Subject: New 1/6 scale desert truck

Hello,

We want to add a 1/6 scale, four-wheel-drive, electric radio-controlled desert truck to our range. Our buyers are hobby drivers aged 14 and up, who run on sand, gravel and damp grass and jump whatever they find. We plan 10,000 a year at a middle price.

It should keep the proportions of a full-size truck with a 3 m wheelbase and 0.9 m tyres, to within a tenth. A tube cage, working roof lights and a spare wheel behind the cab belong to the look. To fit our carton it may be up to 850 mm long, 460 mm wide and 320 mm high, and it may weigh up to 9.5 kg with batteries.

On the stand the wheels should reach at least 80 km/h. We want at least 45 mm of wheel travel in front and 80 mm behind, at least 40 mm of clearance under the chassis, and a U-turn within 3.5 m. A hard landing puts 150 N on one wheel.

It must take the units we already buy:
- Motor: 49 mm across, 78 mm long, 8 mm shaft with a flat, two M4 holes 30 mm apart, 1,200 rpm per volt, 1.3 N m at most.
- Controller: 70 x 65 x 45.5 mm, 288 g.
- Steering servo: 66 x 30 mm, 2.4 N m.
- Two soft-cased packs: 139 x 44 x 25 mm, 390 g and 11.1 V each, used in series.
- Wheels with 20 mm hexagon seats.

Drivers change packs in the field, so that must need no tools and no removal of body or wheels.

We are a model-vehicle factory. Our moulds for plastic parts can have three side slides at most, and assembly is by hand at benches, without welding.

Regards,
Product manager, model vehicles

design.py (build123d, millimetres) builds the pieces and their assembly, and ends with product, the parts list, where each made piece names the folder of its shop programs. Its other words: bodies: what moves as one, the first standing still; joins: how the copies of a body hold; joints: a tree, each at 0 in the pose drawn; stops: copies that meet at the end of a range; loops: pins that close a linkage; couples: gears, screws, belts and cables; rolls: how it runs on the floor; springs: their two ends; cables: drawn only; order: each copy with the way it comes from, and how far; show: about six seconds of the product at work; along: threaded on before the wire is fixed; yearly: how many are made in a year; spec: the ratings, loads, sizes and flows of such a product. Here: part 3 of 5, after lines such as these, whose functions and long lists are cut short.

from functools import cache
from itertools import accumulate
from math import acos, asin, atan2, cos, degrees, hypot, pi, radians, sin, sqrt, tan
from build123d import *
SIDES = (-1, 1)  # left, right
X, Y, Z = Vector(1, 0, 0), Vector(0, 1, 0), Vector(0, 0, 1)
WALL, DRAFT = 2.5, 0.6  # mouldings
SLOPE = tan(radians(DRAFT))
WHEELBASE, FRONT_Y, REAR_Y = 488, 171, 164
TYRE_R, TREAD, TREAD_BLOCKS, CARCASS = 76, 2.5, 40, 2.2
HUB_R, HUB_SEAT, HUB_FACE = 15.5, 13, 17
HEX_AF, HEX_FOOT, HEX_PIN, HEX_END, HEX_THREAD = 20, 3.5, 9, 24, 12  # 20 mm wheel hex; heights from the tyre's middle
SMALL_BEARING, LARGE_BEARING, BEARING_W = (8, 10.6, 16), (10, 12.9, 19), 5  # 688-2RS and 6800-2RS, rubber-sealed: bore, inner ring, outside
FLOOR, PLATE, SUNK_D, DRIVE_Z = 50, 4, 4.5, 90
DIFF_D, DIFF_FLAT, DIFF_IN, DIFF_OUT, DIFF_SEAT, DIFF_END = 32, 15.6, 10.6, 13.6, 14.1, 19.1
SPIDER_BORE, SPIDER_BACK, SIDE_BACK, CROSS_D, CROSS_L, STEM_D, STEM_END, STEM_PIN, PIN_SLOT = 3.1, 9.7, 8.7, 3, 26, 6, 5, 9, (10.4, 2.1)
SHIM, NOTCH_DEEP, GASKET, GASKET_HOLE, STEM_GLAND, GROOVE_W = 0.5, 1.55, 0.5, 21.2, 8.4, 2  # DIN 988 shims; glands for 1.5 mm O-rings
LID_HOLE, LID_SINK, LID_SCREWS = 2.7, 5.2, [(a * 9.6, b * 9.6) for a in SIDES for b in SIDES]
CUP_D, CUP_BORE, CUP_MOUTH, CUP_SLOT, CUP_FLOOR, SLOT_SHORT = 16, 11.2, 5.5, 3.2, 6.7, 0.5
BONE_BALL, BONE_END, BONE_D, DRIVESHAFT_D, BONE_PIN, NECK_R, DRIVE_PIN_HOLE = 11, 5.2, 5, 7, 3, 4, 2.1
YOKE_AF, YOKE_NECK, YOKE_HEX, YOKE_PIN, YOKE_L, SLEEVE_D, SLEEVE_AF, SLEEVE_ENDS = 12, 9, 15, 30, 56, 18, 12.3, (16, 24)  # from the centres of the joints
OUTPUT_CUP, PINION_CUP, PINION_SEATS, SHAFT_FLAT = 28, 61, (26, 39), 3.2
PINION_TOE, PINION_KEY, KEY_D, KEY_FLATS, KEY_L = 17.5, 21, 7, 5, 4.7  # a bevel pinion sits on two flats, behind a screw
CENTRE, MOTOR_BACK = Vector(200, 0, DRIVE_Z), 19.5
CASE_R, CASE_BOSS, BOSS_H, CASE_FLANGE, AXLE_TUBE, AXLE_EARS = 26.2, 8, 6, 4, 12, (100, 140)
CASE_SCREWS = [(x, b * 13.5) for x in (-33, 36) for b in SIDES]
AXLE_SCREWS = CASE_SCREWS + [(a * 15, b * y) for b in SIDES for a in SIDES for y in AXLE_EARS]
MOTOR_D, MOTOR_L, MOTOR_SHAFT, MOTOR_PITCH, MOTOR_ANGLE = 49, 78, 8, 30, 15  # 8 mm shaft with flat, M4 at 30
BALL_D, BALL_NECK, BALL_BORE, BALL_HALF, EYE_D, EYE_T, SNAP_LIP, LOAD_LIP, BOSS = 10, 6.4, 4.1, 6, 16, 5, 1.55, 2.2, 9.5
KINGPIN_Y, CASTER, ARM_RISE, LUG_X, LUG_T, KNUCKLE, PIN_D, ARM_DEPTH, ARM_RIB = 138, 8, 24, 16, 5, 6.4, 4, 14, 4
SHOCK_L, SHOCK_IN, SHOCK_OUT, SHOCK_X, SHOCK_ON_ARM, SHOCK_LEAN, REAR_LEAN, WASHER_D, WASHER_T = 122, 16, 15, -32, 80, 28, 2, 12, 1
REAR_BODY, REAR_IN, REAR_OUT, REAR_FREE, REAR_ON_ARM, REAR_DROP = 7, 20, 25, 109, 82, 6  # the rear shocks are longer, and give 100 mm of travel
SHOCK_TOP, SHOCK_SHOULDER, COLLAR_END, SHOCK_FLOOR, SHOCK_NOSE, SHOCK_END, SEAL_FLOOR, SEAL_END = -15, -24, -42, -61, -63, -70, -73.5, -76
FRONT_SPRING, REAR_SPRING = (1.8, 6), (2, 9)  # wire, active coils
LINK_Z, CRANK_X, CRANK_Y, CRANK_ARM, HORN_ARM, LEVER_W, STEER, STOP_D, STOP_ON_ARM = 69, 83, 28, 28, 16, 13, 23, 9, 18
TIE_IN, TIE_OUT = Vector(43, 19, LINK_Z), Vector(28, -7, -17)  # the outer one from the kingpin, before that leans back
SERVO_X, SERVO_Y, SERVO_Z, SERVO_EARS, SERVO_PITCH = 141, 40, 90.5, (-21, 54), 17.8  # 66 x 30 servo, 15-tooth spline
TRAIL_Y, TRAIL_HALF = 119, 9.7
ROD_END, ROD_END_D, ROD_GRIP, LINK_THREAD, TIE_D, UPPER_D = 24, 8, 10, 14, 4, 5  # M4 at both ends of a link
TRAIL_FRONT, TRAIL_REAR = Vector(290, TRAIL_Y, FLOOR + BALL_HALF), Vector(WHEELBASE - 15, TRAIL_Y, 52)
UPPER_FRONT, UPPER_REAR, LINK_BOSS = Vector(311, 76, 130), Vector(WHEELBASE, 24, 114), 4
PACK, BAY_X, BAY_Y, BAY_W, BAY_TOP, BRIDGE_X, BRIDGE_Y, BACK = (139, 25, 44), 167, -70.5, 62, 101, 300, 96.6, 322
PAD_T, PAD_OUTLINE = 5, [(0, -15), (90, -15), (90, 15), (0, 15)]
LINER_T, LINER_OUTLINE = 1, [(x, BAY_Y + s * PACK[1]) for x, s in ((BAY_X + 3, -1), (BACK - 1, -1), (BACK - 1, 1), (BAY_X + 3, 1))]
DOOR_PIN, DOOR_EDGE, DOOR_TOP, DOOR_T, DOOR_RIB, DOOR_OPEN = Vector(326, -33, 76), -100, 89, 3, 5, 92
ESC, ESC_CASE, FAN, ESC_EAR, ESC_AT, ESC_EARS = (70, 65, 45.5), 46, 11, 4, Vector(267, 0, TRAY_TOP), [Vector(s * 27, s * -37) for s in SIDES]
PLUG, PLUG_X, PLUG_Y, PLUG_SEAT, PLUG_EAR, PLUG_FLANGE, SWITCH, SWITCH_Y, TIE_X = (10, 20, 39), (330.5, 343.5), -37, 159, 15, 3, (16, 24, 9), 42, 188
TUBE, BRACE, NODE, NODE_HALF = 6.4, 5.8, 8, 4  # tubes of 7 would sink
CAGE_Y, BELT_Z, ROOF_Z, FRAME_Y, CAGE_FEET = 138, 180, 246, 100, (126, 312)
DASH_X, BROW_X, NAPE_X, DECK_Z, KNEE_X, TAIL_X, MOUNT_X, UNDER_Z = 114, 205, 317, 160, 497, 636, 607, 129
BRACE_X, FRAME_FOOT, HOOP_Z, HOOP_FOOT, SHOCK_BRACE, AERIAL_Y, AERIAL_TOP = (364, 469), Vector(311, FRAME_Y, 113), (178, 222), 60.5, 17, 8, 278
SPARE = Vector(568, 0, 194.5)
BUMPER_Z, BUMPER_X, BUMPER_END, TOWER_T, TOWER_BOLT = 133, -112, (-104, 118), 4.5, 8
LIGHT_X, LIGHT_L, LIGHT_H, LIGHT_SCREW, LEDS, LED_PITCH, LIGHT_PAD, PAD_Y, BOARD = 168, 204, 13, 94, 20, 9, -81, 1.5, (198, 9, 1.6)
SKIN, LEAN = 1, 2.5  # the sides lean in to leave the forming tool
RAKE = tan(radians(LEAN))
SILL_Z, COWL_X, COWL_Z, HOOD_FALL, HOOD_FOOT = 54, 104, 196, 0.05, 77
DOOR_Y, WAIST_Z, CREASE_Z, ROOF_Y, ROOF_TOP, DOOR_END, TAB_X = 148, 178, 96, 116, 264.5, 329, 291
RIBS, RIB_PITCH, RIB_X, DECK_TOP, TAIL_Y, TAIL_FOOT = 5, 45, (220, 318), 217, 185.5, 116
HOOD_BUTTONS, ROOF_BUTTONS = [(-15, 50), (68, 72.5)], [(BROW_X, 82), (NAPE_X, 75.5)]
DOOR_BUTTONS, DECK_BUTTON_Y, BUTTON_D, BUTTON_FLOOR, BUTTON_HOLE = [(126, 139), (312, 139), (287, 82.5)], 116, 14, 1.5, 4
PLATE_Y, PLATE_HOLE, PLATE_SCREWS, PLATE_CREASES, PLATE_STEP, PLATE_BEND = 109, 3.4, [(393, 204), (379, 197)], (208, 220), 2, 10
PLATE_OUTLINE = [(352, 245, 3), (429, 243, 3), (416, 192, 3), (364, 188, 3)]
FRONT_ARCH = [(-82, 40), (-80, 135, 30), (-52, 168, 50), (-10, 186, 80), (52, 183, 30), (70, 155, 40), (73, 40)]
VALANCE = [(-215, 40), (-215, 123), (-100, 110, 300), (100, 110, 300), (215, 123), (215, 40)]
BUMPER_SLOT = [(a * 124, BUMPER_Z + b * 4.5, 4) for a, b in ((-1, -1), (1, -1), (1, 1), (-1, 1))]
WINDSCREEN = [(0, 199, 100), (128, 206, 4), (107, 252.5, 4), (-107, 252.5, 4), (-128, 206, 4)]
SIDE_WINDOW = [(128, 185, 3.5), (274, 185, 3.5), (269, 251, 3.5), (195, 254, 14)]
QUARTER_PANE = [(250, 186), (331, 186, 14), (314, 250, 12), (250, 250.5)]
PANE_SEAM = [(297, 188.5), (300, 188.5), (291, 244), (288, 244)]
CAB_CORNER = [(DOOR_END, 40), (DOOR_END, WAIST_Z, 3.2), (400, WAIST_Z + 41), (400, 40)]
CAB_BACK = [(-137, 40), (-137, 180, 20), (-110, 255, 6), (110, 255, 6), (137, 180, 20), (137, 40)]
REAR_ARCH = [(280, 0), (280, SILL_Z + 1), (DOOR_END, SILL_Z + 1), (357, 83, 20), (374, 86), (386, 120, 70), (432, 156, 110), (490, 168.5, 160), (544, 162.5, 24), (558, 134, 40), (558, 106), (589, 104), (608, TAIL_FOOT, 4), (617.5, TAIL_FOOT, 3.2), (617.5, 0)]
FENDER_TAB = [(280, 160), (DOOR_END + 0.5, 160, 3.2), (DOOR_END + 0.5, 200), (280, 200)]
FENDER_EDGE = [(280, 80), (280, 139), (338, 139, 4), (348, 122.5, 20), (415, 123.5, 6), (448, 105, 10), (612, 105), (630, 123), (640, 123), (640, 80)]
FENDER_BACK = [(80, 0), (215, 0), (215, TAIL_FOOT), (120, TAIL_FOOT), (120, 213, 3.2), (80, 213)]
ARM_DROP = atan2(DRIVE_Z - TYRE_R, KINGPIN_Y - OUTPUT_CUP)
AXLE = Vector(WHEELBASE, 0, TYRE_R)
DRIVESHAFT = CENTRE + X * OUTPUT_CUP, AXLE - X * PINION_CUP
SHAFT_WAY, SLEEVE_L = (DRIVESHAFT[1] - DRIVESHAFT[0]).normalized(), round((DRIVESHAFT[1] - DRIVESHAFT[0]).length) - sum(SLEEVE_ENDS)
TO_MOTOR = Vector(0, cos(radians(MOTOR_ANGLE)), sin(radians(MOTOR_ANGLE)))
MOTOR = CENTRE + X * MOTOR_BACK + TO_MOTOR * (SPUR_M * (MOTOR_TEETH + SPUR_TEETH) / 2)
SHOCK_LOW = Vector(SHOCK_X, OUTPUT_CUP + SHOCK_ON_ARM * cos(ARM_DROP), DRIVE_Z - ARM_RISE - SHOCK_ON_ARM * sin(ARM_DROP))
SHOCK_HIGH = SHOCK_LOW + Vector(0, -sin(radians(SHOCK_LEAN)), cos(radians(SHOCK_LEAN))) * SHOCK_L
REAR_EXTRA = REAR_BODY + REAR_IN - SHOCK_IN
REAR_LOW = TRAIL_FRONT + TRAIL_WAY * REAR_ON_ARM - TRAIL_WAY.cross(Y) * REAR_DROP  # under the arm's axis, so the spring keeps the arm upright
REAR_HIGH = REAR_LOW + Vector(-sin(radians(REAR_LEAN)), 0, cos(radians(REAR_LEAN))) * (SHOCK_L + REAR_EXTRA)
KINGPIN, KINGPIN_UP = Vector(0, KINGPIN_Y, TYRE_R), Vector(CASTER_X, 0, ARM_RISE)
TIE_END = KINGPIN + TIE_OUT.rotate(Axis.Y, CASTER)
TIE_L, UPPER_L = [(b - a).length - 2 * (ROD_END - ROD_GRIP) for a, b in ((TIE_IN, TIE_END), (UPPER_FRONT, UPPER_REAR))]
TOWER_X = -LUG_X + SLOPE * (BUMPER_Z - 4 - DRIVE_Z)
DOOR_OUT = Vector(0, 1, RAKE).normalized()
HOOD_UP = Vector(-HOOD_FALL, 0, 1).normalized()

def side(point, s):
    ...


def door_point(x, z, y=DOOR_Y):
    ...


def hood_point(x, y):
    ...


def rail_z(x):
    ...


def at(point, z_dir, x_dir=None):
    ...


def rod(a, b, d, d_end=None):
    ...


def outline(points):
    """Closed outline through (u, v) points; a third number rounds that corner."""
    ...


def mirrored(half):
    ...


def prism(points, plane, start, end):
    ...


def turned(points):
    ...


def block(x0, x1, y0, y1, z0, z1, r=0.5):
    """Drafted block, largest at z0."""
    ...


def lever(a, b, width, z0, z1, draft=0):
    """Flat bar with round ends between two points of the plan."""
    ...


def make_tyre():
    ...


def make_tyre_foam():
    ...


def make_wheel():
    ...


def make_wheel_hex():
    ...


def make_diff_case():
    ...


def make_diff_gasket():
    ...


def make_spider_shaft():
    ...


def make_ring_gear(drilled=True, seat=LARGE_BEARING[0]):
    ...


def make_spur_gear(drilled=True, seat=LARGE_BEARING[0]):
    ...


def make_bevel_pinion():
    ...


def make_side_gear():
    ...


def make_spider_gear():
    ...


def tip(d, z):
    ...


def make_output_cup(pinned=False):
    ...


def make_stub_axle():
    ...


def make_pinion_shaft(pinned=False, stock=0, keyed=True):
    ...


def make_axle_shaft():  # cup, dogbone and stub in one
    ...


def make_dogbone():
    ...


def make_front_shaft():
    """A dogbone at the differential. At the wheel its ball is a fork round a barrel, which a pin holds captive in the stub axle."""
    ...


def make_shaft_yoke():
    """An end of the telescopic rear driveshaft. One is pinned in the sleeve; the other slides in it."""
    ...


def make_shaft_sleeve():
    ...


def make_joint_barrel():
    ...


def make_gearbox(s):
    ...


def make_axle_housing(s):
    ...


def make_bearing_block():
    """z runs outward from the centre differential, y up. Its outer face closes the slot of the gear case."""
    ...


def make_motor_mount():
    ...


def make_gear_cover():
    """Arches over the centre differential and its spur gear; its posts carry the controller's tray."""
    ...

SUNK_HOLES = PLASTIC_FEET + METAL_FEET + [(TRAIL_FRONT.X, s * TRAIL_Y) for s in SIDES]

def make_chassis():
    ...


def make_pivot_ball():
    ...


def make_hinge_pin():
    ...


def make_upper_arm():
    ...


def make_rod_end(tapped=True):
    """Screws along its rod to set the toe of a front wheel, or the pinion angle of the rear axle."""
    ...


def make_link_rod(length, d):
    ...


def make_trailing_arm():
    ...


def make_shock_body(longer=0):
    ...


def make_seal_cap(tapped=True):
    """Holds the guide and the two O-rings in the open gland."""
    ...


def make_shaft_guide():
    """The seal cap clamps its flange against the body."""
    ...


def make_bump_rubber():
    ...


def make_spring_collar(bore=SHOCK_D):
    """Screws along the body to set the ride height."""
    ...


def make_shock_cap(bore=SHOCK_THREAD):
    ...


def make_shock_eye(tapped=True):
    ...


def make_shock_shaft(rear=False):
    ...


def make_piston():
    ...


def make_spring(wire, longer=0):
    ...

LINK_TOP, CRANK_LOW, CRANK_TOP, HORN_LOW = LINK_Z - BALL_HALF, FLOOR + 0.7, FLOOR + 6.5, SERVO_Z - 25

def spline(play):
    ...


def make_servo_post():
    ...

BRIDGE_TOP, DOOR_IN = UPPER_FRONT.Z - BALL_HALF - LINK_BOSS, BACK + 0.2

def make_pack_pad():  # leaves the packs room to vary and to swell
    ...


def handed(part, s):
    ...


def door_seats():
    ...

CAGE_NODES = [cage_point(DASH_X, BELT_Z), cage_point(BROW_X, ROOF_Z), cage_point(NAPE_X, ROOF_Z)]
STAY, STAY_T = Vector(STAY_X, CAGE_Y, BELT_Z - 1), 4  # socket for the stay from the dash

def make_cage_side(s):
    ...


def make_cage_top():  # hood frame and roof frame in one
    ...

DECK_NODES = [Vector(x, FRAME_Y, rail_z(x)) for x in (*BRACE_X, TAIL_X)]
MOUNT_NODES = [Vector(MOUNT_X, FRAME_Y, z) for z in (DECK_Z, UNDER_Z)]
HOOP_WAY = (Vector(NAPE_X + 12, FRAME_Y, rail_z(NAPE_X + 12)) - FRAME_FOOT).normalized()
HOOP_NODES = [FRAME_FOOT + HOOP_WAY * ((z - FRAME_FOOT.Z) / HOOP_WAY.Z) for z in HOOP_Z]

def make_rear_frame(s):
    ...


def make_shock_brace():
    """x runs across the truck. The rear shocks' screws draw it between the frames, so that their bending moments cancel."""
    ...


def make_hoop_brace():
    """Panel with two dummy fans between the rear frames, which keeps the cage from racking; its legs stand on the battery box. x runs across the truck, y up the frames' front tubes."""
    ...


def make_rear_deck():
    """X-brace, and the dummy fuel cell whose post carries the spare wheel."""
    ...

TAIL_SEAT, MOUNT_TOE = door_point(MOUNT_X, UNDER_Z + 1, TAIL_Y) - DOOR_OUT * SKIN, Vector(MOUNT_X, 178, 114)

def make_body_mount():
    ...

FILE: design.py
def make_bumper():
    foot = TOWER_X - TOWER_T
    with BuildPart() as bumper:
        with BuildLine(Plane.XY.offset(BUMPER_Z)) as bar:
            ThreePointArc((BUMPER_END[0], -BUMPER_END[1]), (BUMPER_X, 0), BUMPER_END)
        with BuildSketch(Plane(bar.line @ 0, z_dir=bar.line % 0)):
            Circle(TUBE / 2)
        sweep()
        add([block(foot - 5, foot, -19, 19, BUMPER_Z, BUMPER_Z + s * 7) for s in SIDES])
        blades = Part() + [lever((foot - 2.5, 15.5 * k), (BUMPER_X + 2.3 * abs(k), 62 * k), 4, BUMPER_Z, BUMPER_Z + s * 7, DRAFT) for k in (-1, 0, 1) for s in SIDES]
        add(blades & prism([(BUMPER_X - 3, BUMPER_Z - 2), (foot, BUMPER_Z - 7), (foot, BUMPER_Z + 7), (BUMPER_X - 3, BUMPER_Z + 2)], Plane.XZ, -70, 70))
        add([rod((foot - 5, s * TOWER_BOLT, BUMPER_Z), (foot, s * TOWER_BOLT, BUMPER_Z), 4.3) for s in SIDES], mode=Mode.SUBTRACT)
    return bumper.part


def make_wing_clamp():
    with BuildPart() as clamp:
        add(turned([(2.15, 1.5), (4.4, 1.5), (4.5, 0), (9.5, 0), (9.5, 2.5), (6.8, 3.5), (6.8, 9.8), (4.3, 10), (2.15, 10)]))
        for s in SIDES:
            add(prism([(s * 5.5, 2), (s * 32, 17, 1.5), (s * 31, 21, 1.5), (s * 5.5, 9)], Plane.XZ, -1.7, 1.7) & block(-40, 40, -1.6, 1.6, 0, 22))
            add([rod((s * u, -3, v), (s * u, 3, v), d) for u, v, d in ((14, 9.3, 2.6), (20, 12.5, 2.2), (26, 15.8, 1.8))], mode=Mode.SUBTRACT)
        with BuildSketch(Plane.XY.offset(6)):
            RegularPolygon(3.55, 6, major_radius=False)
        extrude(amount=6, mode=Mode.SUBTRACT)  # takes the lock nut
    return clamp.part


def make_body_button():
    with BuildPart() as button:
        add(turned([(1.7, 0), (BUTTON_D / 2, 0), (BUTTON_D / 2, 0.8), (4.6, 2.8, 2), (3.1, 2.8), (3.1, BUTTON_FLOOR), (1.7, BUTTON_FLOOR)]))
    return button.part


LED_PLACES = [(k - (LEDS - 1) / 2) * LED_PITCH for k in range(LEDS)]


def make_light_housing():
    """x runs across the truck; z forward from the board's face."""
    with BuildPart() as housing:
        add(block(-LIGHT_L / 2, LIGHT_L / 2, -LIGHT_H / 2, LIGHT_H / 2, -4, 4, 1.5))
        add([block(-BOARD[0] / 2 - 0.4, BOARD[0] / 2 + 0.4, -BOARD[1] / 2 - 0.3, BOARD[1] / 2 + 0.3, -4, 0), prism(mirrored([(90, -4), (90, 4)]), Plane.XY, 0, 1.6)], mode=Mode.SUBTRACT)
        add([rod((x, 0, 1.6), (x, 0, 4), 4.5, 7.6) for x in LED_PLACES] + [rod((s * LIGHT_SCREW, 0, 0), (s * LIGHT_SCREW, 0, 4), 3.3) for s in SIDES], mode=Mode.SUBTRACT)
    return housing.part


def make_light_board():
    with BuildPart() as board:
        Box(*BOARD, align=(Align.CENTER, Align.CENTER, Align.MIN))
        with Locations(*[(s * LIGHT_SCREW, 0) for s in SIDES]):
            Hole(1.6)
    return board.part


# ---- Panels: each is its body less the same body one skin further in, trimmed

def closed(points, *corners, like=None):
    """A spline through points, closed by straight lines through the corners. The sections of a loft are paced like one line, so that it doesn't twist."""
    ends, like = [points[-1], *corners, points[0]], like or points
    paces = list(accumulate([(Vector(b) - Vector(a)).length for a, b in zip(like, like[1:])], initial=0))
    return Wire([Edge.make_spline([Vector(p) for p in points], parameters=paces), *[Edge.make_line(a, b) for a, b in zip(ends, ends[1:])]])


def inset(points, w):
    """Points of a counter-clockwise line, moved w to its left."""
    ways = [(Vector(b) - Vector(a)).normalized() for a, b in zip([points[0], *points], [*points[1:], points[-1]])]
    return [(p[0] - w * t.Y, p[1] + w * t.X) for p, t in zip(points, ways)]


def creased(lines, w):
    """A panel's crease lines, as rows of matching points from the lowest up, moved w inward."""
    lines = [[Vector(p) for p in line] for line in lines]

    def mitre(i, j):
        along = lines[i][min(j + 1, len(lines[i]) - 1)] - lines[i][max(j - 1, 0)]
        a, b = [along.cross(lines[k + 1][j] - lines[k][j]).normalized() for k in (max(i - 1, 0), min(i, len(lines) - 2))]
        return (a + b) / (1 + a.dot(b))

    moved = [[p + mitre(i, j) * w for j, p in enumerate(line)] for i, line in enumerate(lines)]
    return [[Vector(p.X, p.Y, line[0].Z) for p in row] if line in (lines[0], lines[-1]) else row for row, line in zip(moved, lines)]


def flare(arch, lip, ys, drawn, w):
    """Wheel arch flare. The line arch (x, z) stands out from the first y to the second, and is drawn out toward the door; a chamfer leads on to the line lip."""
    def ring(line, y, inward, drawn=0):
        return closed([door_point(x + drawn * max((x - arch[len(arch) // 2][0]) * (1 if drawn > 0 else -1), 0), z, y) for x, z in inset(line, inward)], like=arch)

    return Solid.make_loft([ring(arch, ys[0], w, drawn), ring(arch, ys[1] - 0.6 * w, w), ring(lip, ys[2] - w, 0.3 * w)], ruled=True)


WING_TOP, WING_PLAN, WING_SLOPE = [(-125, 171), (-8, 212.5, 160), (130, 188.5)], [(-135, 60), (135, 60), (135, 149), (75, 149, 20), (57, 198, 30), (-135, 198)], 45
HOOD_GUTTER, GUTTER_W, GUTTER_BEAD = (Vector(-92, 93, 180.5), Vector(100, 122, 191)), 7.5, 8.6
LEDGE = [(-108.5, 0, 141), (-106.5, 55, 141), (-102, 103, 141), (-97, 135, 141), (-92.5, 160, 141.5), (-88.5, 177, 148), (-81.5, 190, 157), (-68, 198, 176.5)]  # over the bumper; it sweeps up round the lamps
NOSE = [[(x, y, z - 2.8) for x, y, z in LEDGE], [(x + 2, y - y / 200, z - 0.4) for x, y, z in LEDGE],
        [(-103.5, 0, 143), (-101, 55, 143), (-94.5, 101, 143), (-88, 133, 143), (-82, 161, 145), (-78.5, 173, 153.5), (-73, 183, 163), (-63.5, 195, 178.5)],  # foot of the grille and the lamps
        [(-101.5, 0, 167), (-98.5, 55, 168), (-91, 102, 171), (-84, 133, 176), (-75, 162, 179.5), (-71, 174, 181), (-67.5, 184, 182.5), (-61.5, 195, 185)],  # their upper edge
        [(-99.5, 0, 177), (-96.5, 55, 177.5), (-89.5, 102, 178.5), (-82.5, 133, 183), (-73.5, 162, 186), (-69.5, 174, 187.5), (-66, 184, 188.5), (-60, 195, 190)]]  # brow
LAMP = [(-90, 55), (-45, 55), (-45, 200), (-114, 200), (-114, 135)]
FRONT_FLARE = [(92.5, 30), (90, 80), (87.5, 130), (79, 172), (55, 197), (7, 203.5), (-45, 196), (-72, 171), (-81, 132), (-84, 80), (-87, 30)]
FRONT_LIP = [(81, 30), (78.5, 80), (76, 130), (69, 165), (49, 186.5), (7, 193), (-35, 186), (-61, 167), (-77, 132), (-80.5, 80), (-83.5, 30)]


def nose(lines, w):
    """All that lies behind the nose's lines; above the last, it leans back at 45 degrees."""
    rows = [[(x - (z - 30) * RAKE * 1.2, y * 1.03, 30) for x, y, z in lines[0]], *lines, [(x + 215 - z, y, 215) for x, y, z in lines[-1]]]
    rows = creased([row[::-1] + [(x, -y, z) for x, y, z in row[1:]] for row in rows], -w)
    return Solid.make_loft([closed(row, *[(x, y, row[0].Z) for x, y in ((row[0].X + 30, -220), (130, -220), (130, 220), (row[0].X + 30, 220))], like=rows[2]) for row in rows], ruled=True)

def hood_wing(w):
    start, end = HOOD_GUTTER
    slope = Plane(start + Y * GUTTER_W / 2, end - start, (end - start).cross(Y.rotate(Axis.X, WING_SLOPE)))
    with BuildPart() as wing:
        with BuildSketch(Plane.XY.offset(20)):
            add(outline(WING_PLAN))
            offset(amount=(WAIST_Z - 20) * RAKE - w, kind=Kind.INTERSECTION)
        extrude(amount=200, taper=LEAN)
        add(prism([(x, z - w, *[r - w for r in rest]) for x, z, *rest in WING_TOP] + [(130, 20), (-125, 20)], Plane.XZ, -220, 0), mode=Mode.INTERSECT)
        split(bisect_by=slope.offset(-w), keep=Keep.BOTTOM)
        ridges = [e for e in wing.edges() if e.center().Z > 172 and -124 < e.center().X < 129 and abs((e % 0.5).Z) < 0.5 and ((e @ 0).X - (e @ 1).X) ** 2 > 1]
        fillet(ridges, 6 - w)
    return wing.part


@cache
def hood_body(w):
    knee, drop = hood_point(-30, 0) - Z * w, 9
    fall = Edge.make_tangent_arc((knee.X, knee.Z), (-1, -HOOD_FALL), (-125, knee.Z - 5 - drop))
    edges = [(-125, knee.Z - 5 - drop), (-125, 20), (130, 20), (130, hood_point(130, 0).Z - w), (knee.X, knee.Z)]
    profile = Face(Wire([fall, *[Edge.make_line(a, b) for a, b in zip(edges, edges[1:])]]))
    start, end = HOOD_GUTTER
    way, half = (end - start).normalized(), GUTTER_W / 2
    gutter = prism([(-half - 0.4 * w, -w), (-half - 7 - 1.4 * w, 7), (-half - 12 - 1.4 * w, 25), (60, 25), (60, -w)], Plane(start, Z.cross(way), way), -35, 235)
    gutter -= rod(start - way * 40 - Z * 3, start + way * 240 - Z * 3, GUTTER_BEAD - 2 * w)
    with BuildPart() as hood:
        add(Solid.extrude(Plane.XZ.offset(-136) * profile, Y * -272))
        add([gutter, gutter.mirror(Plane.XZ)], mode=Mode.SUBTRACT)
        wing = hood_wing(w)
        add([wing, wing.mirror(Plane.XZ)])
        lamp = nose(NOSE[2:4], w - 1.2) & Solid.extrude(Pos(w, 0, 130) * outline(LAMP), (11.5, 24, 60))
        add(nose(NOSE, w).fuse(lamp, lamp.mirror(Plane.XZ)), mode=Mode.INTERSECT)
        arch = flare(FRONT_FLARE, FRONT_LIP, (140, 199, 204), 0.15, w)
        add([arch, arch.mirror(Plane.XZ)])
    return hood.part


def make_hood():
    with BuildPart() as hood:
        add(hood_body(0))
        add(prism([(-130, HOOD_FOOT), (COWL_X - 0.5, HOOD_FOOT), (COWL_X - 0.5, 220), (-130, 220)], Plane.XZ, -220, 220), mode=Mode.INTERSECT)
        add(hood_body(SKIN), mode=Mode.SUBTRACT)
        add([prism(FRONT_ARCH, Plane.XZ, s * 160, s * 220) for s in SIDES] + [prism(shape, Plane.YZ, -130, -60) for shape in (VALANCE, BUMPER_SLOT)], mode=Mode.SUBTRACT)
        add([rod(hood_point(x, s * y) - HOOD_UP * 3, hood_point(x, s * y) + HOOD_UP * 3, BUTTON_HOLE) for x, y in HOOD_BUTTONS for s in SIDES], mode=Mode.SUBTRACT)
    return hood.part


@cache
def cab_body(w):
    def y(z):
        return door_point(0, z).Y - w

    upper = atan2(DOOR_Y - ROOF_Y, ROOF_TOP - WAIST_Z)
    section = [(y(30) + 1, 30), (y(CREASE_Z - 1) + 1, CREASE_Z - 1 - w / 4), (y(CREASE_Z + 1), CREASE_Z + 1 - w / 4), (y(WAIST_Z - w / 5), WAIST_Z - w / 5, 12 - w), (ROOF_Y - w / cos(upper) - 20 * tan(upper), ROOF_TOP + 20)]
    profile = inset([(410, 30), (331, ROOF_TOP)], w) + inset([(177, 257.5), (COWL_X - 30, 166)], w)
    nape = profile[1][0] + (profile[1][1] - ROOF_TOP + w) * 79 / (ROOF_TOP - 30)
    brow = profile[2][0] + (ROOF_TOP - w - profile[2][1]) * 103 / 91.5
    with BuildPart() as cab:
        add(prism(mirrored(section), Plane.YZ, 60, 420))
        add(prism([(profile[0][0] + 3.4, profile[0][1] - 10), (nape, ROOF_TOP - w, 7 - w), (brow, ROOF_TOP - w, 42 - w), profile[3], (profile[3][0], 20)], Plane.XZ, -200, 200), mode=Mode.INTERSECT)
        fillet([e for e in cab.edges() if abs(e.center().Y) > 100 and (e.center().Z > 190 or e.center().X > 340 and e.center().Z > 35) and abs((e % 0.5).Y) < 0.9], 6 - w)
        for k in range(RIBS):
            with BuildSketch(Plane.XY.offset(ROOF_TOP - w - 0.5)):
                with Locations((sum(RIB_X) / 2, (k - RIBS // 2) * RIB_PITCH)):
                    SlotCenterToCenter(RIB_X[1] - RIB_X[0], 6.4 - w)
            extrude(amount=2, taper=40)
        for s in SIDES:
            for edge, depths, dx, dz in ((QUARTER_PANE, (-0.3, 1.2), (0, -3, -2, 0), (2, 2, -5.5, -5.5)), (PANE_SEAM, (1.1, 1.9), (1, -1.3, -0.7, 1.6), (1, 1, -3, -3))):  # the window's recess, and the groove that divides it
                wall = [Plane((0, s * (DOOR_Y - (w + depth) / cos(upper)), WAIST_Z), X, (0, s * cos(upper), sin(upper))) for depth in depths]
                pane = [[(x, -s * (z - WAIST_Z) / cos(upper), *r) for x, z, *r in shape] for shape in (edge, [(x + a, z + b, *r) for (x, z, *r), a, b in zip(edge, dx, dz)])]
                add(Solid.make_loft([(plane * outline(shape)).outer_wire() for plane, shape in zip(wall, pane)], ruled=True), mode=Mode.SUBTRACT)
    return cab.part


def make_cab():
    with BuildPart() as cab:
        add(cab_body(0))
        add(prism([(COWL_X, SILL_Z), (380, SILL_Z), (380, 280), (COWL_X, 280)], Plane.XZ, -200, 200), mode=Mode.INTERSECT)
        add(cab_body(SKIN), mode=Mode.SUBTRACT)
        add([prism(WINDSCREEN, Plane.YZ, 100, 185), prism(CAB_BACK, Plane.YZ, 325, 400)], mode=Mode.SUBTRACT)
        add([prism(shape, Plane.XZ, s * 100, s * 170) for shape in (SIDE_WINDOW, CAB_CORNER) for s in SIDES], mode=Mode.SUBTRACT)
        add([rod((x, s * y, ROOF_TOP - 3), (x, s * y, ROOF_TOP + 3), BUTTON_HOLE) for x, y in ROOF_BUTTONS for s in SIDES], mode=Mode.SUBTRACT)
        add([rod(side(p - DOOR_OUT * 2, s), side(p + DOOR_OUT * 5, s), BUTTON_HOLE) for p in door_seats() for s in SIDES], mode=Mode.SUBTRACT)
    return cab.part


FENDER_DECK, FENDER_TAIL = [(530, DECK_TOP), (470, 215.5), (424, 210), (380, 199), (DOOR_END, 177)], Plane((617, 183, DECK_TOP), z_dir=(1, 0.12, 0))
# x; then y and z of the lower crease, of the upper crease, and of the foot and the head of the shoulder's chamfer
FLANK = [(345, 173, 93, 163, 121, 160.2, 180, 159.9, 181.5), (362, 191, 108, 174, 141, 172.2, 188, 171.8, 189.5), (380, 193.5, 134, 182.5, 163, 181, 194.5, 180.4, 196.5), (402, 195.5, 156, 191, 178, 189.5, 198, 187, 203.5),
         (435, 197.5, 173, 196, 194, 195.3, 204.5, 192.5, 210), (485, 198, 180, 197.3, 194, 196.4, 208.5, 193.5, 214.5), (545, 194.8, 168, 193.6, 191, 192.4, 209, 189.7, 215)]
REAR_FLARE = [(584, 0), (580.5, 55), (577.5, 110), (568, 156), (540, 182), (480, 188.5), (427, 178), (384, 149), (362, 107), (355.5, 55), (352, 0)]
REAR_LIP = [(570.5, 0), (567, 55), (564.5, 108), (557.5, 151), (534, 171.5), (483, 175), (433, 164), (396, 140), (373, 104), (365, 55), (361, 0)]


@cache
def fender_body(w):
    lines = [[door_point(DOOR_END - 1, low, DOOR_Y - 4), *[(row[0], *row[k:k + 2]) for row in FLANK], door_point(593, high, TAIL_Y - step)] for k, low, high, step in ((1, 72, 130, 0), (3, 111, 193, 0), (5, 172.5, 209, 0), (7, 174, 215, 2))]
    lines = [[Vector(p) for p in line] for line in lines]
    rows = creased([[Vector(p.X, p.Y + p.Z * RAKE, 0) for p in lines[0]], *lines, [Vector(p.X, p.Y - 240 + p.Z, 240) for p in lines[-1]]], w)
    with BuildPart() as fender:
        add(Solid.make_loft([closed(row, *[(x, y, p.Z) for x, y, p in ((650, row[-1].Y, row[-1]), (650, 0, row[-1]), (320, 0, row[0]), (320, row[0].Y - 10, row[0]))], like=lines[2]) for row in rows], ruled=True))
        deck = closed([(x, z - w) for x, z in FENDER_DECK], (265, 170 - w), (265, -5), (660, -5), (660, DECK_TOP - w))
        add(prism([(0, 0), (door_point(0, 0).Y - SKIN - w, 0), (door_point(0, 200).Y - SKIN - w, 200), (0, 200)], Plane.YZ, 268, 340))  # tab under the door
        add(Solid.extrude(Plane.XZ.offset(10) * Face(deck), Y * 230), mode=Mode.INTERSECT)
        split(bisect_by=FENDER_TAIL.offset(-w), keep=Keep.BOTTOM)
        fillet([e for e in fender.faces().sort_by(Axis.X)[-1].edges() if e.center().Y > 0 and e.center().Z > 1], 3.5 - w)
        add(flare(REAR_FLARE, REAR_LIP, (160, 199.5, 204.5), -0.03, w))
        with BuildSketch(Plane(door_point(0, 0, TAIL_Y - w - 0.2), X, DOOR_OUT)):  # tail lamp
            add(outline([(593 + w / 4, w / 4 - 196, 4), (614 - w / 4, w / 4 - 201, 3), (614 - w / 4, -w / 4 - 151, 3), (604.5 + w / 4, -w / 4 - 151, 3)]))
        extrude(amount=1.2, taper=63)
        with BuildSketch(Plane((336.5, 155.5, CREASE_Z + 1), (4, 4.6, 0), (-4.6, 4, 0.6)).offset(-w)):  # the door's crease runs out in a bead
            SlotOverall(17 - w, 9 - w)
        extrude(amount=3.4, taper=45)
    return fender.part


def make_fender(s):
    with BuildPart() as fender:
        add(fender_body(0))
        add(prism([(TAB_X, SILL_Z), (640, SILL_Z), (640, 230), (TAB_X, 230)], Plane.XZ, -220, -95), mode=Mode.INTERSECT)
        add(fender_body(SKIN), mode=Mode.SUBTRACT)
        add([prism(shape, Plane.XZ, -220, -90) for shape in (REAR_ARCH, FENDER_TAB)] + [prism(FENDER_EDGE, Plane.XY, 156, 230), prism(FENDER_BACK, Plane.YZ, 612, 640)], mode=Mode.SUBTRACT)
        add([rod(p - DOOR_OUT * 2, p + DOOR_OUT * 4, BUTTON_HOLE) for p in (door_seats()[1], TAIL_SEAT)] + [rod((MOUNT_X, DECK_BUTTON_Y, 210), (MOUNT_X, DECK_BUTTON_Y, 220), BUTTON_HOLE)], mode=Mode.SUBTRACT)
    return handed(fender.part, s)


def make_side_plate(s):
    """x is the truck's x, y its z. Two creases step its upper part in."""
    low, high = PLATE_CREASES
    with BuildPart() as plate:
        with BuildSketch(Plane.YZ):
            with BuildLine(Pos(0, SKIN / 2)):
                FilletPolyline((180, 0), (low, 0), (high, s * PLATE_STEP), (250, s * PLATE_STEP), radius=PLATE_BEND + SKIN / 2)
            trace(line_width=SKIN)
        extrude(amount=450)
        add(prism(PLATE_OUTLINE, Plane.XY, -5, 5), mode=Mode.INTERSECT)
        with Locations(*PLATE_SCREWS):
            Hole(PLATE_HOLE / 2)
    return plate.part


# ---- Bought parts

HEADS = {2.5: (5, 1.25), 3: (5.7, 1.65), 4: (7.6, 2.2)}


def make_screw(d, length, head="button"):
    across, high = HEADS[d]
    crown = {"button": [(across / 2, 0), (across / 2, 0.3), (across * 0.3, high, d / 2), (0, high)], "flange": [(4.4, 0), (4.4, 0.7), (3.6, 0.7), (2.2, high, 2), (0, high)],
             "sunk": [(d / 2, -0.62 * d if d >= 3 else -high), (1.12 * d if d >= 3 else across / 2, 0), (0, 0)], "set": [(d / 2, 0), (0, 0)]}[head]
    with BuildPart() as screw:
        add(turned([(0, -length), (d / 2 - 0.35, -length), (d / 2, 0.35 - length), *([(d / 2, 0)] if head in ("button", "flange") else []), *crown]))
        with BuildSketch(Plane.XY.offset(crown[-1][1])):
            RegularPolygon(0.25 * d if head == "set" else 0.32 * d, 6, major_radius=False)
        extrude(amount=-0.35 * d, mode=Mode.SUBTRACT)
    return screw.part


def make_nut(d, af, high, collar=0):
    with BuildPart() as nut:
        with BuildSketch():
            RegularPolygon(af / 2, 6, major_radius=False)
        extrude(amount=high)
        add(turned([(0, 0), (af / 2, 0), (af * 0.6, af * 0.06), (af * 0.6, high - af * 0.06), (af / 2, high), (0, high)]), mode=Mode.INTERSECT)
        if collar:
            add(rod((0, 0, high), (0, 0, high + collar), af - 0.4, af - 1.4))
        Hole(d / 2)
    return nut.part


def make_hex_bolt(d, af, high, length):
    return make_nut(d, af, high) + turned([(0, high), (d / 2, high), *tip(d, -length), (0, -length)])


def make_sleeve(bore, outside, length):
    return turned([(bore / 2, 0), (outside / 2, 0), (outside / 2, length), (bore / 2, length)])


def make_e_clip():
    return make_sleeve(3.2, 7, 0.6).cut(prism([(0, -1.2), (4, -2), (4, 2), (0, 1.2)], Plane.XY, 0, 1))


def make_o_ring(bore, cord):
    return Solid.make_torus((bore + cord) / 2, cord / 2)


def make_motor():
    with BuildPart() as motor:
        add(turned([(0, 0), (MOTOR_D / 2, 0, 1), (MOTOR_D / 2, MOTOR_L, 2), (0, MOTOR_L)]))
        with Locations((0, 0, MOTOR_L / 2)), PolarLocations(MOTOR_D / 2, 18):
            Box(2.4, 3, MOTOR_L - 24, mode=Mode.SUBTRACT)  # cooling flutes
        add([rod((s * MOTOR_PITCH / 2, 0, 0), (s * MOTOR_PITCH / 2, 0, 8), 4) for s in SIDES] + [rod((0, 0, 0), (0, 0, 12), MOTOR_SHAFT + 0.1)], mode=Mode.SUBTRACT)
    return motor.part


def make_motor_shaft():
    return rod((0, 0, 12), (0, 0, -23), MOTOR_SHAFT).cut(prism([(SHAFT_FLAT, -4), (5, -4), (5, 4), (SHAFT_FLAT, 4)], Plane.XY, -23, -4))


def make_servo():
    with BuildPart() as servo:
        add([prism([(x, y, 1.5) for x, y in ((-49.5, -15), (16.5, -15), (16.5, 15), (-49.5, 15))], Plane.XY, -41, 15), prism([(x, y, 2.4) for x, y in ((-58, -15), (25, -15), (25, 15), (-58, 15))], Plane.XY, 0, 4)])
        add(rod((0, 0, 15), (0, 0, 17), 18))
        add([rod((-x, s * SERVO_PITCH / 2, 0), (-x, s * SERVO_PITCH / 2, 4), 5.5) for x in SERVO_EARS for s in SIDES] + [rod((0, 0, 15), (0, 0, 17), 8.4)], mode=Mode.SUBTRACT)
    return servo.part


def make_servo_output():
    return prism(spline(0), Plane.XY, 15, 23).cut(rod((0, 0, 16), (0, 0, 23), 4))


def make_case(size):
    length, width, high = size
    return block(-length / 2, length / 2, -width / 2, width / 2, 0, high, 3)


def make_speed_controller():
    """Its case and fan stand on the rear of a ribbed base plate."""
    length, width, high = ESC
    front, case = 3 - length / 2, Pos((length - ESC_CASE) / 2, 0)
    truss = [(front + 18, 29), (front, 29), (front + 18, 10), (front, -3), (front + 18, -3), (front, 24), (front, -29)]
    with BuildPart() as unit:
        add([make_case((length, width, ESC_EAR)), case * make_case((ESC_CASE - 0.4, width - 0.4, high - FAN)), *[lever((p.X, p.Y * 0.7), p, 9, 0, ESC_EAR) for p in ESC_EARS]])
        add([lever(a, b, 2, ESC_EAR, ESC_EAR + 2) for a, b in zip(truss, truss[1:])])
        with Locations(case * Pos(0, 0, high - FAN)), GridLocations(6, 0, 7, 1):
            Box(3, width + 2, 16, mode=Mode.SUBTRACT)  # cooling fins
        add(case * block(-20, 20, -20, 20, high - FAN, high, 4).cut(make_sleeve(18, 37, high).moved(Pos(0, 0, high - 6))))
        with Locations(*ESC_EARS):
            Hole(1.7)
    return unit.part


def make_battery_plug():
    """The controller's socket hangs by its flange; the pack's plug enters it from below."""
    length, width, high = PLUG
    with BuildPart() as plug:
        add([block(-length / 2, length / 2, -width / 2, width / 2, 0, -high, 2.5), lever((0, -PLUG_EAR), (0, PLUG_EAR), length + 1.5, 0, PLUG_FLANGE)])
        with GridLocations(0, 2 * PLUG_EAR, 1, 2):
            Hole(1.6)
    return plug.part


def make_cable_tie():
    """Round the light's strut and, under it, the light's two wires."""
    d = BRACE + 0.3
    return lever((0, 0), (0, -2), d + 2, 0, 2.5) + block(-2.2, 2.2, -9.5, -5.5, -1, 3.5) - lever((0, 0), (0, -2), d, -2, 5)


def make_pack():
    return prism([(x * PACK[1] / 2, z * PACK[2], 2) for x, z in ((-1, 0), (1, 0), (1, 1), (-1, 1))], Plane.YZ, 0, PACK[0])


# ---- Places; lists run left, right

def both(point):
    return [side(point, s) for s in SIDES]


def between(a, b, up=Z):
    """Places a link that is drawn along x, with its eyes about z."""
    way = (b - a).normalized()
    return at(a, up - way * up.dot(way), way)


WHEELS = [at((x, s * y, TYRE_R), Y * s, X) for x, y in ((0, FRONT_Y), (WHEELBASE, REAR_Y)) for s in SIDES] + [Pos(SPARE)]
GEARBOX, REAR = Pos(0, 0, DRIVE_Z), Pos(AXLE) * Rot(0, 0, 180)
DIFFS = [at((0, 0, DRIVE_Z), Y, X), at(CENTRE, X, Y), at(AXLE, -Y, -X)]  # front, centre, rear; z points to the lid
ENDS = [diff * flip for diff in DIFFS for flip in (Rot(0, 0, 0), Rot(180, 0, 0))]  # lid end, case end
SPIDERS = [diff * at((0, 0, 0), way, Z) for diff in DIFFS for way in (-X, X, -Y, Y)]
PINIONS = [place * at((0, 0, 0), X, Y) for place in (GEARBOX, REAR)]
HUBS = [at(p, Y * -s, X) for s, p in zip(SIDES, both(KINGPIN))]
BONES = [(Vector(0, s * OUTPUT_CUP, DRIVE_Z), side(KINGPIN, s), X) for s in SIDES] + [(CENTRE - X * OUTPUT_CUP, Vector(PINION_CUP, 0, DRIVE_Z), Y)]
BARRELS = [at(p, X, Z) for p in both(KINGPIN)] + [at(p, Y, Z) for p in DRIVESHAFT]
YOKES = [at(p, SHAFT_WAY * s, Y) for p, s in zip(DRIVESHAFT, SIDES)]
CROSS_PINS = [(p, Z if p in both(KINGPIN) else pin) for a, b, pin in BONES for p in (a, b)] + [(p, Z) for p in DRIVESHAFT] + [(DRIVESHAFT[0] + SHAFT_WAY * YOKE_PIN, Y)]
LINKS = [(a, b) for ends in ((TIE_IN, TIE_END), (UPPER_FRONT, UPPER_REAR)) for a, b in zip(*map(both, ends))]
LINK_RODS = [at(a + (b - a).normalized() * (ROD_END - ROD_GRIP), b - a) for a, b in LINKS]

SMALL_SEATS = [p * Pos(0, 0, z) for p in PINIONS for z in PINION_SEATS] + [p for hub, wheel in zip(HUBS, WHEELS) for p in (hub * Pos(0, 0, -10 - BEARING_W), wheel * Pos(0, 0, HEX_FOOT - BEARING_W))] + [w * Pos(0, 0, HEX_FOOT - BEARING_W) for w in WHEELS[2:4]]
PINS = [Vector(0, s * OUTPUT_CUP, DRIVE_Z + b * ARM_RISE) for b in SIDES for s in SIDES]  # lower, then upper
ARMS = [at(p, Vector(0, sin(ARM_DROP), s * cos(ARM_DROP)), X) for p, s in zip(PINS, SIDES * 2)]
HINGES = [at(p - X * (LUG_X + KNUCKLE + 0.1), -X) for p in PINS] + [at(DOOR_PIN + Z * (LUG_X + KNUCKLE + 0.1), Z, -X)]
SHOCK_ENDS = [(side(a, s), side(b, s), across) for a, b, across in ((SHOCK_HIGH, SHOCK_LOW, X), (REAR_HIGH, REAR_LOW, Y)) for s in SIDES]
SHOCKS = [at(a, a - b, across.cross(a - b)) for a, b, across in SHOCK_ENDS]
STROKES, LONGER = [(SHOCK_IN, SHOCK_OUT)] * 2 + [(REAR_IN, REAR_OUT)] * 2, [(0, 0)] * 2 + [(REAR_BODY, REAR_EXTRA)] * 2
NOSES, EYES = [[p * Pos(0, 0, -longer[k]) for p, longer in zip(SHOCKS, LONGER)] for k in (0, 1)]
PISTONS = [p * Pos(0, 0, SHOCK_FLOOR + out) for p, (_, out) in zip(NOSES, STROKES)]
HORN_BALL, SAVER_BALL = Vector(SERVO_X, SERVO_Y + HORN_ARM, HORN_LOW - BALL_HALF), Vector(CRANK_X, CRANK_Y + CRANK_ARM, HORN_LOW - BALL_HALF)
SERVO, SAVER = Pos(SERVO_X, SERVO_Y, SERVO_Z) * Rot(180, 0, 0), Pos(CRANK_X, CRANK_Y)
MOTOR_PLACE = at(MOTOR, X, Y)
MOTOR_PINION = at(MOTOR + X * (DIFF_OUT - MOTOR_BACK + 0.5), -X, TO_MOTOR)
PACKS = [Pos(DOOR_IN - DOOR_RIB - PACK[0], BAY_Y + s * PACK[1] / 2, FLOOR + LINER_T) for s in SIDES]
PADS = [Pos(BAY_X + 16, BAY_Y, BAY_TOP - WALL - PAD_T)] + [at((BAY_X + 16, BAY_Y + s * (BAY_W / 2 - WALL), FLOOR + LINER_T + PACK[2] / 2), Y * -s, X) for s in SIDES]
LIGHT = at((LIGHT_X + 4, 0, ROOF_Z), -X, -Y)
CLAMP = Pos(SPARE + Z * HUB_FACE) * Rot(0, 0, 70)
# Pivot balls, in pairs: centre, the side of the screw's head, the bodies that carry them, the copies that they are snapped into
BALL_PAIRS = [(KINGPIN - KINGPIN_UP, -KINGPIN_UP, "{} spindle", "{} lower arm", 0), (KINGPIN + KINGPIN_UP, KINGPIN_UP, "{} spindle", "Upper arm", 1), (TIE_IN, Z, "steering link", "Rod end", 1), (TIE_END, -KINGPIN_UP, "{} spindle", "Rod end", 3),
              (SHOCK_HIGH, -X, "frame", "Shock cap", 1), (SHOCK_LOW, -X, "{} lower arm", "Shock eye", 1), (REAR_HIGH, Y, "frame", "Shock cap", 3), (TRAIL_REAR, -Z, "axle", "Trailing arm", 1),
              (UPPER_FRONT, Z, "frame", "Rod end", 5), (UPPER_REAR, Z, "axle", "Rod end", 7), (HORN_BALL, -Z, None, None, 0), (TRAIL_FRONT, -Z, "frame", "Trailing arm", 1), (REAR_LOW, Y, "{} trailing arm", "Shock eye", 3)]
BALLS = [(side(p, s), side(way, s).normalized(), body.format(hand), f"{piece.format(hand.title())}-{first + k if first else 1}") if body else ((HORN_BALL, SAVER_BALL)[k], way, ("horn", "right crank")[k], "Servo link-1")
         for p, way, body, piece, first in BALL_PAIRS for k, (s, hand) in enumerate(zip(SIDES, ("left", "right")))]
BUTTONS = [at(hood_point(x, s * y), HOOD_UP) for x, y in HOOD_BUTTONS for s in SIDES] + [at((x, s * y, ROOF_TOP), Z) for x, y in ROOF_BUTTONS for s in SIDES]
BUTTONS += [at(side(door_point(x, z) + Y * (z < CREASE_Z), s), side(DOOR_OUT, s)) for x, z in DOOR_BUTTONS for s in SIDES]
BUTTONS += [at(side(p, s), side(way, s)) for p, way in ((Vector(MOUNT_X, DECK_BUTTON_Y, DECK_TOP), Z), (TAIL_SEAT + DOOR_OUT * SKIN, DOOR_OUT)) for s in SIDES]
CAGE_SCREWS = [at(side(n + Y * NODE_HALF * b, s), Y * s * b) for n, b in [(n, 1) for n in CAGE_NODES[:2] + DECK_NODES + HOOP_NODES] + [(n, -1) for n in MOUNT_NODES] for s in SIDES]
CASE_PLACES = [place * Pos(*p, BOSS_H) for place, screws in ((GEARBOX, CASE_SCREWS), (REAR, AXLE_SCREWS)) for p in screws]
BOLTS = [at((TOWER_X - TOWER_T - 5, s * TOWER_BOLT, BUMPER_Z), -X) for s in SIDES]
NUTS = [at((LUG_T - LUG_X - SLOPE * (BUMPER_Z - DRIVE_Z), s * TOWER_BOLT, BUMPER_Z), X, Z) for s in SIDES] + [at(side(REAR_LOW - Y * (TRAIL_HALF - 0.02), s), Y * -s) for s in SIDES] + [CLAMP * Pos(0, 0, 6)] + [Pos(p + Z * BALL_HALF) for p in both(TRAIL_FRONT)]
NUTS += [at((TOWER_X, p.Y, p.Z), X) for p in both(SHOCK_HIGH)]
UNIT_SCREWS = [ESC_AT + p + Z * ESC_EAR for p in ESC_EARS] + [Vector(x, PLUG_Y + s * PLUG_EAR, PLUG_SEAT + PLUG_FLANGE) for x in PLUG_X for s in SIDES]
SUNK = [at((*p, FLOOR - PLATE), -Z) for p in SUNK_HOLES]

if __name__ == "__main__":
    tyre, foam, wheel, wheel_hex, wheel_nut = make_tyre(), make_tyre_foam(), make_wheel(), make_wheel_hex(), make_nut(HEX_THREAD, 18, 6)
    case, ring, side_gear, spider, cup, shaft = make_diff_case(), make_ring_gear(), make_side_gear(), make_spider_gear(), make_output_cup(), make_axle_shaft()
    pinion, yoke, stub, front_shaft, stand, ball, hinge_pin = make_bevel_pinion(), make_shaft_yoke(), make_stub_axle(), make_front_shaft(), make_bearing_block(), make_pivot_ball(), make_hinge_pin()
    upper_arm, tie_rod, upper_link, rod_end, trailing_arm, barrel, servo_post = make_upper_arm(), make_link_rod(TIE_L, TIE_D), make_link_rod(UPPER_L, UPPER_D), make_rod_end(), make_trailing_arm(), make_joint_barrel(), make_servo_post()
    shock, cap, shock_eye, shock_shaft, piston, collar = make_shock_body(), make_shock_cap(), make_shock_eye(), make_shock_shaft(), make_piston(), make_spring_collar()
    seal_cap, guide, bump, spring = make_seal_cap(), make_shaft_guide(), make_bump_rubber(), make_spring(FRONT_SPRING[0])
    rear_shock, rear_shaft, rear_spring = make_shock_body(REAR_BODY), make_shock_shaft(rear=True), make_spring(REAR_SPRING[0], REAR_EXTRA)
    spider_shaft, gasket, pad, washer = make_spider_shaft(), make_diff_gasket(), make_pack_pad(), make_sleeve(4.3, WASHER_D, WASHER_T)
    side_shim, spider_shim = [make_sleeve(d + 0.06, 2 * d, SHIM) for d in (STEM_D, CROSS_D)]
    mount, button, pack, lock_nut, piston_nut, clip = make_body_mount(), make_body_button(), make_pack(), make_nut(4, 7, 3.2, 1.8), make_nut(3, 5.5, 2.4, 1.6), make_e_clip()
    small_in, small_out, large_in, large_out = [make_sleeve(a, b, BEARING_W) for d, mid, out in (SMALL_BEARING, LARGE_BEARING) for a, b in ((d, mid), (mid + 0.4, out))]
    drive_pin, bone_pin, hex_pin = [rod((0, 0, 0), (0, 0, n), d) for d, n in ((2, 10), (BONE_PIN, CUP_D), (BONE_PIN, HEX_AF))]
    rod_seal, cap_seal, stem_seal = make_o_ring(3.8, 1.5), make_o_ring(14, 1.2), make_o_ring(STEM_D, 1.5)
    screw_3x12, screw_3x16, screw_3x25, flange_4x12, flange_4x20, lid_screw = make_screw(3, 12), make_screw(3, 16), make_screw(3, 25), make_screw(4, 12, "flange"), make_screw(4, 20, "flange"), make_screw(2.5, 12, "sunk")
    sunk_4x10, sunk_4x14, sunk_4x25, m4x8, m4x25 = make_screw(4, 10, "sunk"), make_screw(4, 14, "sunk"), make_screw(4, 25, "sunk"), make_screw(4, 8), make_screw(4, 25)
    flange_4x40, m4x20, m4x30, sunk_3x10, plug, across = make_screw(4, 40, "flange"), make_screw(4, 20), make_screw(4, 30), make_screw(3, 10, "sunk"), make_battery_plug(), Rot(0, 90, 0)
    assembly = Compound(children=[
        make_chassis(),  # Chassis-1
        make_hood(),  # Hood-1
        make_cab(),  # Cab-1
        make_fender(-1),  # Left fender-1
        make_fender(1),  # Right fender-1
        at((0, -PLATE_Y, 0), -Y, X) * make_side_plate(-1),  # Left side plate-1
        at((0, PLATE_Y + SKIN, 0), -Y, X) * make_side_plate(1),  # Right side plate-1
        *[p * button for p in BUTTONS],  # Body button
        *[p * Pos(0, 0, BUTTON_FLOOR) * screw_3x12 for p in BUTTONS],  # Button screw
        *[at((x, s * (PLATE_Y + SKIN), z), Y * s) * screw_3x12 for s in SIDES for x, z in PLATE_SCREWS],  # Plate screw
        make_cage_side(-1),  # Left cage side-1
        make_cage_side(1),  # Right cage side-1
        make_cage_top(),  # Cage top-1
        make_rear_frame(-1),  # Left rear frame-1
        make_rear_frame(1),  # Right rear frame-1
        make_rear_deck(),  # Rear deck-1
        at(Vector(REAR_HIGH.X, 0, REAR_HIGH.Z), X, Y) * make_shock_brace(),  # Shock brace-1
        at(HOOP_NODES[0] - Y * FRAME_Y, Y.cross(HOOP_WAY), Y) * make_hoop_brace(),  # Hoop brace-1
        *[Pos(MOUNT_X, 0) * Rot(0, 0, turn) * Pos(-MOUNT_X, 0) * mount for turn in (180, 0)],  # Body mount
        *[p * screw_3x16 for p in CAGE_SCREWS],  # Cage screw
        *[at(side(FRAME_FOOT + Y * NODE_HALF, s), Y * s) * flange_4x20 for s in SIDES],  # Frame screw
        *[at(side(CAGE_NODES[2] + Y * NODE_HALF, s), Y * s) * screw_3x25 for s in SIDES],  # Roof screw
        *[Pos(p + Z * STAY_T) * screw_3x12 for p in both(STAY)],  # Stay screw
        at((TOWER_X - TOWER_T, 0, BELT_Z), -X) * screw_3x12,  # Tower screw-1
        make_bumper(),  # Bumper-1
        LIGHT * make_light_housing(),  # Light housing-1
        LIGHT * Pos(0, 0, -BOARD[2]) * make_light_board(),  # Light board-1
        *[LIGHT * Pos(s * LIGHT_SCREW, 0, 4) * screw_3x12 for s in SIDES],  # Light screw
        Pos(BRACE_X[0], AERIAL_Y, rail_z(BRACE_X[0]) + 2) * make_sleeve(2, 3.5, AERIAL_TOP - rail_z(BRACE_X[0]) - 2),  # Aerial tube-1
        CLAMP * make_wing_clamp(),  # Wing clamp-1
        at(SPARE + Z * HUB_SEAT, -Z, X) * make_hex_bolt(4, 7, 2.8, 16),  # Spare stud-1
        Pos(SPARE + Z * (HUB_SEAT + 3)) * make_nut(4, 7, 2),  # Stud nut, thread lock-1
        *[p * tyre for p in WHEELS],  # Tyre
        *[p * foam for p in WHEELS],  # Tyre foam
        *[p * wheel for p in WHEELS],  # Wheel
        *[p * wheel_hex for p in WHEELS[:4]],  # Wheel hex
        *[p * at((0, -HEX_AF / 2, HEX_PIN), Y) * hex_pin for p in WHEELS[:4]],  # Hex pin
        *[p * Pos(0, 0, HUB_FACE) * wheel_nut for p in WHEELS[:4]],  # Wheel nut
        *[p * case for p in DIFFS],  # Diff case
        *[p * ring for p in DIFFS[::2]],  # Ring gear
        DIFFS[1] * make_spur_gear(),  # Spur gear-1
        *[p * Pos(0, 0, DIFF_IN - GASKET) * gasket for p in DIFFS],  # Diff gasket
        *[p * Pos(*q, DIFF_OUT) * lid_screw for p in DIFFS for q in LID_SCREWS],  # Lid screw
        *[p * side_gear for p in ENDS],  # Side gear
        *[p * Pos(0, 0, DIFF_IN - SHIM) * side_shim for p in ENDS],  # Side shim
        *[p * Pos(0, 0, DIFF_IN + GROOVE_W / 2) * stem_seal for p in ENDS],  # Stem seal
        *[p * spider for p in SPIDERS],  # Spider gear
        *[p * Pos(0, 0, SPIDER_BACK + 0.05) * spider_shim for p in SPIDERS],  # Spider shim

        *[p * at((0, 0, 0), way, notch) * spider_shaft for p in DIFFS for way, notch in ((X, Z), (Y, -Z))],  # Spider shaft
        *[p * Pos(-5, 0, STEM_PIN) * across * drive_pin for p in ENDS],  # Drive pin
        *[p * Pos(0, 0, OUTPUT_CUP) * cup for p in (*ENDS[:2], ENDS[3])],  # Output cup
        ENDS[2] * Pos(0, 0, OUTPUT_CUP) * make_output_cup(pinned=True),  # Rear output cup-1
        *[p * shaft for p in ENDS[4:]],  # Axle shaft
        *[p * Pos(0, 0, DIFF_SEAT) * large_in for p in ENDS],  # Diff bearing inner
        *[p * Pos(0, 0, DIFF_SEAT) * large_out for p in ENDS],  # Diff bearing outer
        *[p * small_in for p in SMALL_SEATS],  # Bearing inner
        *[p * small_out for p in SMALL_SEATS],  # Bearing outer
        *[p * pinion for p in PINIONS],  # Bevel pinion
        PINIONS[0] * Pos(0, 0, PINION_CUP) * make_pinion_shaft(),  # Pinion shaft-1
        PINIONS[1] * Pos(0, 0, PINION_CUP) * make_pinion_shaft(pinned=True),  # Rear pinion shaft-1
        *[p * at((0, 0, PINION_TOE), -Z) * sunk_3x10 for p in PINIONS],  # Bevel screw, thread lock
        *[p * stub for p in HUBS],  # Stub axle
        *[at(a, b - a, pin) * front_shaft for a, b, pin in BONES[:2]],  # Front shaft
        *[p * barrel for p in BARRELS],  # Joint barrel
        at(BONES[2][0], -X, Y) * make_dogbone(),  # Dogbone-1
        *[p * yoke for p in YOKES],  # Shaft yoke
        at(DRIVESHAFT[0] + SHAFT_WAY * SLEEVE_ENDS[0], SHAFT_WAY, Y) * make_shaft_sleeve(),  # Shaft sleeve-1
        *[at(p - way * CUP_D / 2, way) * bone_pin for p, way in CROSS_PINS],  # Dogbone pin
        GEARBOX * make_gearbox(-1),  # Gearbox base-1
        GEARBOX * make_gearbox(1),  # Gearbox top-1
        REAR * make_axle_housing(-1),  # Axle base-1
        REAR * make_axle_housing(1),  # Axle top-1
        *[p * screw_3x16 for p in CASE_PLACES],  # Case screw
        *[at(CENTRE, X * s, Y * s) * stand for s in SIDES],  # Bearing block
        make_gear_cover(),  # Gear cover-1
        MOTOR_PLACE * make_motor_mount(),  # Motor mount-1
        MOTOR_PLACE * make_motor(),  # Motor-1
